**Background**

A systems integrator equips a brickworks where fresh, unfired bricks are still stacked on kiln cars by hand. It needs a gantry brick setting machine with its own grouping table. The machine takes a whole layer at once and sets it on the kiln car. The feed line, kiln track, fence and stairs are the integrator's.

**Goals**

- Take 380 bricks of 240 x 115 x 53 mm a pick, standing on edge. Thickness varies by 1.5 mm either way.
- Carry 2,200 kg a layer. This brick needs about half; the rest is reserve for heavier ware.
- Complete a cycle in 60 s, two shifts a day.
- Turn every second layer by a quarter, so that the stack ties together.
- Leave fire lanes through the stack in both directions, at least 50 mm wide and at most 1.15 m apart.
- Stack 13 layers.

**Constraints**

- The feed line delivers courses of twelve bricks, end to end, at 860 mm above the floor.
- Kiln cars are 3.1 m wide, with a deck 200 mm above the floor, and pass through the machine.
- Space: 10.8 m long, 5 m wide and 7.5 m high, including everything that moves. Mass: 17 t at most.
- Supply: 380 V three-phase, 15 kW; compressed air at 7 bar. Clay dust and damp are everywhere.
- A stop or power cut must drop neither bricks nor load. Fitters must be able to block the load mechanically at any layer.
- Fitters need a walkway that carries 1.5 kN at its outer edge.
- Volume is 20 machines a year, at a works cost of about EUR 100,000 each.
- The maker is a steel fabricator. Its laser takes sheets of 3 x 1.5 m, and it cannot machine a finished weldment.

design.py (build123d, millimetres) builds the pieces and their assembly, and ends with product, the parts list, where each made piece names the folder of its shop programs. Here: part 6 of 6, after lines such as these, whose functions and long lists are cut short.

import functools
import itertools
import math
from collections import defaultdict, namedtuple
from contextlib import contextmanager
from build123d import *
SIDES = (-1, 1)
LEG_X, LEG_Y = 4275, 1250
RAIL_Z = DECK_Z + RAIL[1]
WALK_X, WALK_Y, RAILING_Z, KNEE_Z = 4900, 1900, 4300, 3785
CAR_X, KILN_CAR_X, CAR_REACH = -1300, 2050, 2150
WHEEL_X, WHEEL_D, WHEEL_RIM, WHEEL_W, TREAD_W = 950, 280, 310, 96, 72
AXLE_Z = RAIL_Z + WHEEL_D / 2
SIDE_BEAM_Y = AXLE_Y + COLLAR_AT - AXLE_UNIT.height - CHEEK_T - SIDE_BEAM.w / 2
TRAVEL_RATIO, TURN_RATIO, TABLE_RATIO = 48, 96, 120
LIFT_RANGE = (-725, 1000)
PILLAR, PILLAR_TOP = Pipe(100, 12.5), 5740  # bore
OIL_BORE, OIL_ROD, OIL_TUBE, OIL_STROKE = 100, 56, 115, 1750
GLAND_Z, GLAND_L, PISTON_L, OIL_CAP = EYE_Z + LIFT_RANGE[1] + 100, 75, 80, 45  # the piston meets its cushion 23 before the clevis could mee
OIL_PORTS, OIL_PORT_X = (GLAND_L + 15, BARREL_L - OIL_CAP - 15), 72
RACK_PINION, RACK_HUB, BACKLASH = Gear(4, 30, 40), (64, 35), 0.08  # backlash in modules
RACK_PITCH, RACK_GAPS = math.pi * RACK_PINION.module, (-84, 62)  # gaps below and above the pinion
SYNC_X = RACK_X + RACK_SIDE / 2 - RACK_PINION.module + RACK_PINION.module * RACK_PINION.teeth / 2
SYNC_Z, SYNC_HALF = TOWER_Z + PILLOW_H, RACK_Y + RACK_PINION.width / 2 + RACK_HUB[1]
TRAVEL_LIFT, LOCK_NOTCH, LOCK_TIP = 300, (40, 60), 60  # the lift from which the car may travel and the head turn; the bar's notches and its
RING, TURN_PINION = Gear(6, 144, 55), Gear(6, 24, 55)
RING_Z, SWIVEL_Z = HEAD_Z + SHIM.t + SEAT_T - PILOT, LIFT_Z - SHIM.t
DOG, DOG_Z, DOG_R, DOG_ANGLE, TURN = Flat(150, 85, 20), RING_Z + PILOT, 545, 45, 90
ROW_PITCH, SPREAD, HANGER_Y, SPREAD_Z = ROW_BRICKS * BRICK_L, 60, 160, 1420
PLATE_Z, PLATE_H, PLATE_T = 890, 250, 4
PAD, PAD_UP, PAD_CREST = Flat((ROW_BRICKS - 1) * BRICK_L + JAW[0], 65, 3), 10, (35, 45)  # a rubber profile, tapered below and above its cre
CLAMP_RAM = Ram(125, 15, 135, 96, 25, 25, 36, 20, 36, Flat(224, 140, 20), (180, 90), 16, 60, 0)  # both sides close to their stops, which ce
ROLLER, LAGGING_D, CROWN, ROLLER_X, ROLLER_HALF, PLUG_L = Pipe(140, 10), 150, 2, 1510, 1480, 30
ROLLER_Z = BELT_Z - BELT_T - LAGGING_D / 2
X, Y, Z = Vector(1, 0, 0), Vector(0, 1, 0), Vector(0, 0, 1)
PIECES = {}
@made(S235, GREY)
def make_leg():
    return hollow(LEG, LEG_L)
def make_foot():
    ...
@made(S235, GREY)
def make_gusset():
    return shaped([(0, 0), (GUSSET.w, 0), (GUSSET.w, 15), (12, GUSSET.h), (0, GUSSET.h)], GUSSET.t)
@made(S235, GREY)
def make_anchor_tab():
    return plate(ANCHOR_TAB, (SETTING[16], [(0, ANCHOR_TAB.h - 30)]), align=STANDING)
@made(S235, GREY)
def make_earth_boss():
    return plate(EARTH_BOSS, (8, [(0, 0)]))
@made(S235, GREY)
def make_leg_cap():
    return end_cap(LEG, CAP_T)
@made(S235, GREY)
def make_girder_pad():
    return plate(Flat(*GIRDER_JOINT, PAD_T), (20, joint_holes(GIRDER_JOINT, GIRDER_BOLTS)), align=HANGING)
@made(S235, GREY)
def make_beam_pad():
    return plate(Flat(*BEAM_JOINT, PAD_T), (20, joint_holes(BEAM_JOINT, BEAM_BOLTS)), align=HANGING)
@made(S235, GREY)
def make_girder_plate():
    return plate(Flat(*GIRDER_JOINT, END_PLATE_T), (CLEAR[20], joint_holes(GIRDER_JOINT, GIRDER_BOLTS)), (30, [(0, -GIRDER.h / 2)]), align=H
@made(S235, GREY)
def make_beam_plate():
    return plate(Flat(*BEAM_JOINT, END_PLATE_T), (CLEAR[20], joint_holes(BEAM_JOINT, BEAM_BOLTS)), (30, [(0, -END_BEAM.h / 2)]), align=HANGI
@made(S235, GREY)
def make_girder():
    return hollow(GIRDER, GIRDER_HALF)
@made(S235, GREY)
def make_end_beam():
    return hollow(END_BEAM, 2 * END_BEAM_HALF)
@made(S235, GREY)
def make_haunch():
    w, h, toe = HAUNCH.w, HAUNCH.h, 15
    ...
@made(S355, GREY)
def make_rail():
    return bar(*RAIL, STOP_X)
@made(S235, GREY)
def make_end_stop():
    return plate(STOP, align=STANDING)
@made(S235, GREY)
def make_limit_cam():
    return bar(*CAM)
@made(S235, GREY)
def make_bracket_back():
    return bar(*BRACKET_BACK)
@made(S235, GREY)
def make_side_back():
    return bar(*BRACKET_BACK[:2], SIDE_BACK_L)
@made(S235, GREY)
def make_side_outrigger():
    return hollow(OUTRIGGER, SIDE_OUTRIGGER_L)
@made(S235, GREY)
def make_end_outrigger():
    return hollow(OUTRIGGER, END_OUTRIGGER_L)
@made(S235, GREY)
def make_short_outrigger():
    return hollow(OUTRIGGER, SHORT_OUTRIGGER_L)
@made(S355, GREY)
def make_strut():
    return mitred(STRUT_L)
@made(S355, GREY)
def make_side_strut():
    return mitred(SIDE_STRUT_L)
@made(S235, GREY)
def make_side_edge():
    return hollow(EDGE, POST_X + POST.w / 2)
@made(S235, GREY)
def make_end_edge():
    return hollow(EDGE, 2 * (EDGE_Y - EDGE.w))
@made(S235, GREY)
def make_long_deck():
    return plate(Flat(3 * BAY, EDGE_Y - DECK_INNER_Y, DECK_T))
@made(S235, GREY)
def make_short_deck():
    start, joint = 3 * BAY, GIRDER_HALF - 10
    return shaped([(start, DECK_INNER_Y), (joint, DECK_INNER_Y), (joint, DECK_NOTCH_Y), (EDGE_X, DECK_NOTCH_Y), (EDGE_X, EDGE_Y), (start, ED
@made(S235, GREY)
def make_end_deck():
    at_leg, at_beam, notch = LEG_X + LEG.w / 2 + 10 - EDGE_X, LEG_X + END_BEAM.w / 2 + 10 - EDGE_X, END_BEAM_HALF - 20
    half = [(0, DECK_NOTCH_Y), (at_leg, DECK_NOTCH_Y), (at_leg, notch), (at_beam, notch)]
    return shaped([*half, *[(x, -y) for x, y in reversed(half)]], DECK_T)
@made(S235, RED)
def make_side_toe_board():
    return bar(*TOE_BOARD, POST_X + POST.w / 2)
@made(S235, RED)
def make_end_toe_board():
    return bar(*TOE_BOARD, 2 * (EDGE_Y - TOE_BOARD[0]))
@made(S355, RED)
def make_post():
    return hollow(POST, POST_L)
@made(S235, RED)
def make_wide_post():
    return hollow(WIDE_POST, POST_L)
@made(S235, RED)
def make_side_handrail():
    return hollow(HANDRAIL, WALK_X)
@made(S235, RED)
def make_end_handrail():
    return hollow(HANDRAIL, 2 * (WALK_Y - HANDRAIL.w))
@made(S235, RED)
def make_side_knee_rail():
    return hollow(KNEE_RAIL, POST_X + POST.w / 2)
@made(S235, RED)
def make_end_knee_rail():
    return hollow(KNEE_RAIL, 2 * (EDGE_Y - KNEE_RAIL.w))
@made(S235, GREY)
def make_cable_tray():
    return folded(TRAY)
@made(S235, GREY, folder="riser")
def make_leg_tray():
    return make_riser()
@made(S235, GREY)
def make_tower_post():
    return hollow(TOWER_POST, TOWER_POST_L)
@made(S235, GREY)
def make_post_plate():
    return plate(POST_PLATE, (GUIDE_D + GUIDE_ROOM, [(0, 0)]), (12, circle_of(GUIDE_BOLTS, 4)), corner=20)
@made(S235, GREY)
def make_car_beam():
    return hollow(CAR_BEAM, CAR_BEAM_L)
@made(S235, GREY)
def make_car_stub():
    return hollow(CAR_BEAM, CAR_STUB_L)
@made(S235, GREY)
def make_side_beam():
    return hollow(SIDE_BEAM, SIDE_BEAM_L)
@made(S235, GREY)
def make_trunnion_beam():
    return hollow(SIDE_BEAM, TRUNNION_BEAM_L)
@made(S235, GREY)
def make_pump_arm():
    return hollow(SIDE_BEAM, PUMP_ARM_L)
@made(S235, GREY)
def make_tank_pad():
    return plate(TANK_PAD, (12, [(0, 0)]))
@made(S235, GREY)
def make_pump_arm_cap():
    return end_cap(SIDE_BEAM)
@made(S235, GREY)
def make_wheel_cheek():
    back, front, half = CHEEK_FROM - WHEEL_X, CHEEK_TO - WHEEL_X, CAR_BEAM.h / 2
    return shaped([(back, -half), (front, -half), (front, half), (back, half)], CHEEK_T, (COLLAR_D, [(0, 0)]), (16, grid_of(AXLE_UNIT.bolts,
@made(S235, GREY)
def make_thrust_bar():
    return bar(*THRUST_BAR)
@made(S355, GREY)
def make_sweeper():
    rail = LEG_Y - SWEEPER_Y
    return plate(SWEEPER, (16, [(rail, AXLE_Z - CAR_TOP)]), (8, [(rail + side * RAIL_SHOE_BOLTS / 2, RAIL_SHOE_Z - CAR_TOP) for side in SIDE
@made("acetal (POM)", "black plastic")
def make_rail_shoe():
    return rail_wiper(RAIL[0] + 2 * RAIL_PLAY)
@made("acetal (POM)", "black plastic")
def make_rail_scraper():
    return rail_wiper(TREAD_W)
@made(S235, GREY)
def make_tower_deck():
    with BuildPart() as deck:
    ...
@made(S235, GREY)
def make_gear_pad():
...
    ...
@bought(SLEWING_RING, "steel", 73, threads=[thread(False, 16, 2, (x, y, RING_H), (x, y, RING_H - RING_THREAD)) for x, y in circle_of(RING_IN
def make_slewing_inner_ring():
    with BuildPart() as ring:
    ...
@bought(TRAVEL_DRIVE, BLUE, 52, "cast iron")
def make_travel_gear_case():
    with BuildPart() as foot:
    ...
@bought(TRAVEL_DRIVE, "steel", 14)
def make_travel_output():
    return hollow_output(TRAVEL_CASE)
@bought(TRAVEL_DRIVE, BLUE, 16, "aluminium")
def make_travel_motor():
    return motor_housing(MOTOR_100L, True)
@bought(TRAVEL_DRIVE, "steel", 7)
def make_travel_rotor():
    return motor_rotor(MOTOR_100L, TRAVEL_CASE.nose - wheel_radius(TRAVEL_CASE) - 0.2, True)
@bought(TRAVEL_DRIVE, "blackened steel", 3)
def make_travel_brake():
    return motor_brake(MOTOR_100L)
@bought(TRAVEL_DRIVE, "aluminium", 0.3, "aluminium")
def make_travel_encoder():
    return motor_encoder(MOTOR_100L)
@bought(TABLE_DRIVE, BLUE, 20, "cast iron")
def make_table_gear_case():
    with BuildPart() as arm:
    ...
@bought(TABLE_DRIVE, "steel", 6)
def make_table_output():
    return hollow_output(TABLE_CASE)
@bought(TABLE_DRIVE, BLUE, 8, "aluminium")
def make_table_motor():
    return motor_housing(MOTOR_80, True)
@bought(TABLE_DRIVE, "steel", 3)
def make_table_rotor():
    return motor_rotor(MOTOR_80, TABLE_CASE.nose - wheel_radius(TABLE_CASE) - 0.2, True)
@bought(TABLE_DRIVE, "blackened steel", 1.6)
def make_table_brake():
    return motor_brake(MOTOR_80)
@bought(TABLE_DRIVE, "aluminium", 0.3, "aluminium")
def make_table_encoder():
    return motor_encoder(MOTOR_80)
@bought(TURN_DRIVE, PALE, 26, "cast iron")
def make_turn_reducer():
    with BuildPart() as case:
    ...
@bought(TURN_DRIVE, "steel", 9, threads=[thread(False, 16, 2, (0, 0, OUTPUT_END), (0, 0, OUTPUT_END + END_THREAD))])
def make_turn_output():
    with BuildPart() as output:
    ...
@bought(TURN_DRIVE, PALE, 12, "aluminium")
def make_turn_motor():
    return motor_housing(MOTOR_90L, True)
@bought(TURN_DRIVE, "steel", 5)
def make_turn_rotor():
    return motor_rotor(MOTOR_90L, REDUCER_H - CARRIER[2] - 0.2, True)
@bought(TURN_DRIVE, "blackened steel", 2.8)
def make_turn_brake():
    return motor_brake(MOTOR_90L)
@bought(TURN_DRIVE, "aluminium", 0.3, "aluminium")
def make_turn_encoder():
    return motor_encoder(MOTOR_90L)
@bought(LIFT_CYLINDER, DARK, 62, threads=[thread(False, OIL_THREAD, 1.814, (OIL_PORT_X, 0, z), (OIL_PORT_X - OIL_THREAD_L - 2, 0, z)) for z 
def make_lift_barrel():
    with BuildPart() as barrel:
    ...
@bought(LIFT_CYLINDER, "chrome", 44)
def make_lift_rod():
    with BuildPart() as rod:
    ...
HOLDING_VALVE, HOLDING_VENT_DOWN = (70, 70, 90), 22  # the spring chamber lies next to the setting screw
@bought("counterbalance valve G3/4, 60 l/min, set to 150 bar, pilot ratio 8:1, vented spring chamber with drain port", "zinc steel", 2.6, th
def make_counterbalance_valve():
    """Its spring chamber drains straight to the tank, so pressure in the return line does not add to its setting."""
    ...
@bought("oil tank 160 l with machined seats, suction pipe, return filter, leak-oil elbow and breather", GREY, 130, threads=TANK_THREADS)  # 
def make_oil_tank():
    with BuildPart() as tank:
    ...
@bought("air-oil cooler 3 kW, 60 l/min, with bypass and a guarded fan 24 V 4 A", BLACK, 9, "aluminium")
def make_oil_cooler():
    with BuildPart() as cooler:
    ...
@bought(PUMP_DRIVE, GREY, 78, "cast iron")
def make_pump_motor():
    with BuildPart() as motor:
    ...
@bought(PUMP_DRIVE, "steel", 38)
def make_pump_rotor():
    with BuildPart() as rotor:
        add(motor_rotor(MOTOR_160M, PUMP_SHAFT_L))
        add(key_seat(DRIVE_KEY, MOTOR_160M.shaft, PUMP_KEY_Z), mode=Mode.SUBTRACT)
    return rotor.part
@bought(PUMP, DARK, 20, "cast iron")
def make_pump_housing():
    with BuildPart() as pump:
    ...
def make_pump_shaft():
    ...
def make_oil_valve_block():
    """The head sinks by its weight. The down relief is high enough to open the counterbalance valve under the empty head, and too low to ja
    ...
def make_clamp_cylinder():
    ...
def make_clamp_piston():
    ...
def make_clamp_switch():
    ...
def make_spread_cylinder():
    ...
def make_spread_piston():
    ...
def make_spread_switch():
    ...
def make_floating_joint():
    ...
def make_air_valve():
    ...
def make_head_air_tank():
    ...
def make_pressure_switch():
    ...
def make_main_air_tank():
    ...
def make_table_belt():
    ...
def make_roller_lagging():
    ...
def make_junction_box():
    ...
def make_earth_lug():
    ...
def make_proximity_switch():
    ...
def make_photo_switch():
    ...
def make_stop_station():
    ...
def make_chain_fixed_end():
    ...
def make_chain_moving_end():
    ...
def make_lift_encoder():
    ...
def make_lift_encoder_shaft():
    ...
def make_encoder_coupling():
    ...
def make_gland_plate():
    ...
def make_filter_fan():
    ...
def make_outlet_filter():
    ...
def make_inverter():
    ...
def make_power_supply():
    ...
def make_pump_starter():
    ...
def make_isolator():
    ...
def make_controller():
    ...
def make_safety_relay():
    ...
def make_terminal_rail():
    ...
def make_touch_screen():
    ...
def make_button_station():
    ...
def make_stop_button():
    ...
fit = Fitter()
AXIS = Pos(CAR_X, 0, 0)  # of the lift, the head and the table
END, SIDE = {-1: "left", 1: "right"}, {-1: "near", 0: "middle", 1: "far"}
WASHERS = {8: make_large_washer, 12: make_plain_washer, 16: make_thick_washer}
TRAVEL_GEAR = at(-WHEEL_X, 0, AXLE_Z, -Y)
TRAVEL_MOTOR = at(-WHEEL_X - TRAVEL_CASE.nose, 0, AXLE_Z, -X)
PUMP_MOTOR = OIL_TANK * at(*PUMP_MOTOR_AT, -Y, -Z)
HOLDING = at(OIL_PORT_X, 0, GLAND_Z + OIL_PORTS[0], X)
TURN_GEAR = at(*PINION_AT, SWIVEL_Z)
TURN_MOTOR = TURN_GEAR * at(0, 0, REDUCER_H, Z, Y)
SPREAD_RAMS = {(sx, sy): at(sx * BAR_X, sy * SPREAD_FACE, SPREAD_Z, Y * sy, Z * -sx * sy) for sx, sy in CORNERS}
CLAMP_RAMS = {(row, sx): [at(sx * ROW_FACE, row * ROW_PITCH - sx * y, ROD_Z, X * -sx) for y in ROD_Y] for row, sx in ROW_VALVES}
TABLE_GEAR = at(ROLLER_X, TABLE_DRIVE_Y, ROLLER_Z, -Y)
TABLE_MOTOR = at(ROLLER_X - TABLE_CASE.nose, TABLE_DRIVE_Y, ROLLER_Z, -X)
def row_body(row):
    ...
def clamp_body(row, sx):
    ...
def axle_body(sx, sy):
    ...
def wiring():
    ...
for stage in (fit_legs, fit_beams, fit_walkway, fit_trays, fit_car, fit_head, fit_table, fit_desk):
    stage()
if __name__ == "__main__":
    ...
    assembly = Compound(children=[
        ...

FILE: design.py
        *fit.copies(make_pump_shaft),  # Pump shaft
        *fit.copies(make_oil_valve_block),  # Oil valve block
        *fit.copies(make_clamp_cylinder),  # Clamp cylinder
        *fit.copies(make_clamp_piston),  # Clamp piston
        *fit.copies(make_clamp_switch),  # Clamp switch
        *fit.copies(make_spread_cylinder),  # Spread cylinder
        *fit.copies(make_spread_piston),  # Spread piston
        *fit.copies(make_spread_switch),  # Spread switch
        *fit.copies(make_floating_joint),  # Floating joint
        *fit.copies(make_air_valve),  # Air valve
        *fit.copies(make_head_air_tank),  # Head air tank
        *fit.copies(make_pressure_switch),  # Pressure switch
        *fit.copies(make_main_air_tank),  # Main air tank
        *fit.copies(make_table_belt),  # Table belt
        *fit.copies(make_roller_lagging),  # Roller lagging
        *fit.copies(make_junction_box),  # Junction box
        *fit.copies(make_earth_lug),  # Earth lug
        *fit.copies(make_proximity_switch),  # Proximity switch
        *fit.copies(make_photo_switch),  # Photo switch
        *fit.copies(make_stop_station),  # Stop station
        *fit.copies(make_chain_fixed_end),  # Chain fixed end
        *fit.copies(make_chain_moving_end),  # Chain moving end
        *fit.copies(make_lift_encoder),  # Lift encoder
        *fit.copies(make_lift_encoder_shaft),  # Lift encoder shaft
        *fit.copies(make_encoder_coupling),  # Encoder coupling
        *fit.copies(make_gland_plate),  # Gland plate
        *fit.copies(make_filter_fan),  # Filter fan
        *fit.copies(make_outlet_filter),  # Outlet filter
        *fit.copies(make_inverter),  # Inverter
        *fit.copies(make_power_supply),  # Power supply
        *fit.copies(make_pump_starter),  # Pump starter
        *fit.copies(make_isolator),  # Isolator
        *fit.copies(make_controller),  # Controller
        *fit.copies(make_safety_relay),  # Safety relay
        *fit.copies(make_terminal_rail),  # Terminal rail
        *fit.copies(make_touch_screen),  # Touch screen
        *fit.copies(make_button_station),  # Button station
        *fit.copies(make_stop_button),  # Stop button
    ])

    def hinge(name, on, moves, place, axis, **more):
        return {"name": name, "type": "hinge", "on": on, "moves": moves, "at": list((AXIS * place).position), "axis": list(axis), **more}

    def slide(name, on, moves, place, axis, span, **more):
        return {"name": name, "type": "slide", "on": on, "moves": moves, "at": list((AXIS * place).position), "axis": list(axis), "range": list(span), **more}

    TRAVEL_RANGE = (-CAR_REACH - CAR_X, CAR_REACH - CAR_X)
    clamps = {f"{SIDE[row]} {END[sx]} clamp": (row, sx, 4 * k + 1 + (sx > 0) * 2) for k, row in enumerate((0, -1, 1)) for sx in SIDES}
    spreads = {f"{SIDE[sy]} spread": (sy, 1 + (sy > 0)) for sy in SIDES}
    every = lambda joints, value: dict.fromkeys(joints, value)
    product = {
        "name": "Gantry brick setting machine",
        "yearly": 20,
        "pieces": PIECES,
        "bodies": fit.bodies,
        "joins": fit.joins,  # long seams (rails, decks, beds) are stitch welded
        "joints": [
            slide("travel", "gantry", "car", Pos(0, -LEG_Y, RAIL_Z), X, TRAVEL_RANGE, lifts_off=True),  # the car rests on its rails by its weight
            hinge("drive axle", "car", "drive axle", TRAVEL_GEAR, Y),
            hinge("travel rotor", "car", "travel rotor", TRAVEL_MOTOR, X),
            *[hinge(axle_body(1, sy), "car", axle_body(1, sy), Pos(WHEEL_X, sy * SIDE_BEAM_Y, AXLE_Z), Y) for sy in SIDES],
            slide("lift", "car", "lift", Pos(0, 0, GLAND_Z), Z, LIFT_RANGE, after={"travel": KILN_CAR_X - CAR_X}),  # it goes below the table's height only over the kiln car
            hinge("pump", "car", "pump", PUMP_MOTOR, Y),
            hinge("sync shaft", "car", "sync shaft", Pos(SYNC_X, 0, SYNC_Z), Y),
            hinge("turn", "lift", "head", Pos(0, 0, RING_Z), Z, range=[0, TURN], after={"lift": TRAVEL_LIFT}),
            hinge("turn pinion", "lift", "turn pinion", TURN_GEAR, Z),
            hinge("turn rotor", "lift", "turn rotor", TURN_MOTOR, Z),
            *[slide(name, "head", row_body(sy), SPREAD_RAMS[-1, sy], Y * sy, (0, SPREAD)) for name, (sy, _) in spreads.items()],
            *[slide(name, row_body(row), clamp_body(row, sx), CLAMP_RAMS[row, sx][0], X * -sx, (0, CLAMP_RAM.stroke)) for name, (row, sx, _) in clamps.items()],
            hinge("belts", "gantry", "right roller", TABLE_GEAR, Y),
            hinge("tail roller", "gantry", "left roller", Pos(-ROLLER_X, 0, ROLLER_Z), Y),
            hinge("table rotor", "gantry", "table rotor", TABLE_MOTOR, X),
        ],
        "stops": [
            {"joint": "travel", "at": TRAVEL_RANGE[0], "between": ["Travel buffer-1", "End stop-1"]},
            {"joint": "travel", "at": TRAVEL_RANGE[1], "between": ["Travel buffer-3", "End stop-2"]},
            *[{"joint": "turn", "at": angle, "between": ["Turn dog-1", f"Turn buffer-{k}"]} for k, angle in ((1, 0), (2, TURN))],
            *[{"joint": name, "at": end, "between": [f"Spread piston-{k}", f"Spread cylinder-{k}"]} for name, (_, k) in spreads.items() for end in (0, SPREAD)],
            *[{"joint": name, "at": end, "between": [f"Clamp piston-{k}", f"Clamp cylinder-{k}"]} for name, (*_, k) in clamps.items() for end in (0, CLAMP_RAM.stroke)],
        ],
        "couples": [
            {"follows": "drive axle", "drive": "travel", "friction": True, "between": ["Wheel-1", "Rail-1"]},
            {"follows": "near idler", "drive": "travel", "friction": True, "between": ["Wheel-3", "Rail-1"]},
            {"follows": "far idler", "drive": "travel", "friction": True, "between": ["Wheel-4", "Rail-3"]},
            {"follows": "travel rotor", "drive": "drive axle", "ratio": TRAVEL_RATIO, "between": ["Travel rotor-1", "Travel output-1"], "unit": True},
            {"follows": "sync shaft", "drive": "lift", "ratio": 360 / (RACK_PITCH * RACK_PINION.teeth), "between": ["Rack pinion-1", "Rack-1"]},
            {"follows": "turn pinion", "drive": "turn", "ratio": -RING.teeth / TURN_PINION.teeth, "between": ["Turn pinion-1", "Slewing outer ring-1"]},
            {"follows": "turn rotor", "drive": "turn pinion", "ratio": TURN_RATIO, "between": ["Turn rotor-1", "Turn output-1"], "unit": True},
            {"follows": "table rotor", "drive": "belts", "ratio": TABLE_RATIO, "between": ["Table rotor-1", "Table output-1"], "unit": True},
            {"follows": "tail roller", "drive": "belts", "between": ["Roller lagging-1", "Roller lagging-2"], "belt": "Table belt-1"},
        ],
        "drives": [
            {"joint": "travel", "by": ["Travel motor-1", "Travel rotor-1"], "rated": 4700, "peak": 7000, "speed": 437, "brake": True},  # 14.7 N m x 48 x 0.94 on a 140 radius; the ramps ask 3 kN and the brake gives 3.4, and the wheels grip with 4.1 or more
            {"joint": "lift", "by": ["Lift barrel-1", "Lift rod-1"], "rated": 75000, "peak": 86000, "speed": 124, "brake": True},  # 5,390 mm2 at 140 and 160 bar, 40 l/min; the brake is the counterbalance valve
            {"joint": "pump", "by": ["Pump motor-1", "Pump rotor-1"], "rated": 72, "peak": 160, "speed": 8760},  # 11 kW at 1460 rpm; it runs on and feeds the lift through the valve, so no couple ties the two
            {"joint": "turn", "by": ["Turn motor-1", "Turn rotor-1"], "rated": 4600, "peak": 6900, "speed": 15, "brake": True},  # 10.1 N m x 576 x 0.8
            *[{"joint": name, "by": [f"Spread cylinder-{k}", f"Spread piston-{k}"], "rated": 3600, "peak": 4400, "speed": 30} for name, (_, k) in spreads.items()],  # two cylinders pulling at 6.5 and 8 bar, one named
            *[{"joint": name, "by": [f"Clamp cylinder-{k}", f"Clamp piston-{k}"], "rated": 15900, "peak": 19600, "speed": 20} for name, (*_, k) in clamps.items()],  # two cylinders at 6.5 and 8 bar, one named
            {"joint": "belts", "by": ["Table motor-1", "Table rotor-1"], "rated": 550, "peak": 820, "speed": 70, "brake": True},  # 5.1 N m x 120 x 0.9; a full layer drags 450 N m
        ],

        # A finger bent by 5 presses its brick with about 100 N, and with 75 N or more where bricks differ by 1.5 either way; at a friction of 0.7 a 5.6 kg brick needs 39 N.
        # A side's 33 plates then ask 15 kN at most of its cylinders' 15.9, so both sides reach their stops. The steel sees 330 MPa at most.
        "tools": [{"on": "Saddle bar-2", "at": [CAR_X, 0, PLATE_Z + PAD_UP + sum(PAD_CREST) / 2], "payload_kg": 2200}],  # the layer hangs in all the pairs, not on one piece
        # Rails: 380 V three-phase, 40 A, from the duct in the floor straight to the isolator, and only from there to the terminal rail; 24 V DC, 20 A, from the power supply;
        #   air at 6.5 bar from the main receiver. Each branch has its fuse on the terminal rail.
        # 380 V: pump motor 22 A, pump starter, power conduit, car box, all in 4 x 6 mm2. Travel motor 5 A and turn motor 3.6 A, an inverter each (5.6 A, 8.4 A peak), power conduit
        #   (4 x 2.5 mm2), drop box and lift box. Table motor 2 A, third inverter, cable on the floor.
        # 24 V, 15 A in all: travel, turn and table brakes 1.5 A each, from their inverters' brake outputs; oil valves 3 A and the cooler's fan 4 A from the car box's I/O module;
        #   eight air valves from the head box's; the desk's filter fan from the rail; three motor encoders to their inverters; screen and buttons to the PLC.
        #   The motors' fans sit on their own shafts.
        # Inputs, by the boxes' I/O modules to the PLC: lift encoder; two limit switches and the station switch of the travel; two lift switches (both ends of the stroke; pick and
        #   travelling heights); two dog switches; sixteen cylinder switches, by their valves; the head receiver's pressure switch.
        #   The lift rises only while the head has pressure and all twelve clamp cylinders report shut, or all open.
        #   Travel and turning are locked out while it rises, which keeps the supply under 15 kW.
        # Earth: a core in every power cable, and a wire to a boss of its own on desk, door, gantry, table, car, lifting frame and head.
        # Stop buttons on desk, table, car and the leg by the kiln car: two channels in series to the first safety relay; the gate switch of the plant's fence goes to the second.
        #   Either takes the inverters' torque, and drops the pump starter, the oil valve and the brakes; the clamps keep their air.
        "cables": wiring(),
        "order": fit.order,  # frames are welded and painted before anything is screwed to them, and every screw on what moves is set in thread-locking compound
        "show": [
            {"move": every(clamps, CLAMP_RAM.stroke), "seconds": 0.6},
            {"move": {"lift": 900} | every(spreads, SPREAD), "seconds": 1},
            {"move": {"travel": KILN_CAR_X - CAR_X, "turn": TURN}, "seconds": 1.8},
            {"move": {"lift": -600}, "seconds": 1.2},
            {"move": every(clamps, 0), "seconds": 0.4},
            {"move": {"lift": 400} | every(spreads, 0), "seconds": 0.8},
            {"move": {"travel": 0, "turn": 0, "belts": 2200}, "seconds": 1.6},
            {"move": {"lift": 0}, "seconds": 0.6},
        ],
        "stands": False,
        "mounted": fit.named(make_foot, make_base_rail, make_desk_back),  # by the foundation's studs through feet and anchor tabs; the studs and the plant's fence are left out
        "spec": {"size": [2 * WALK_X, 2 * WALK_Y, PILLAR_TOP], "grams": 15_000_000, "volts": 380, "watts": 15000,
                 "flows": [{"of": "oil", "bar": 160, "bore": 12, "in": list((AXIS * HOLDING * Pos(0, 0, HOLDING_VALVE[2] - 5)).position),
                            "out": [CAR_X + (OIL_BORE + OIL_ROD) / 4, 0, GLAND_Z + OIL_PORTS[0]]}]},
    }
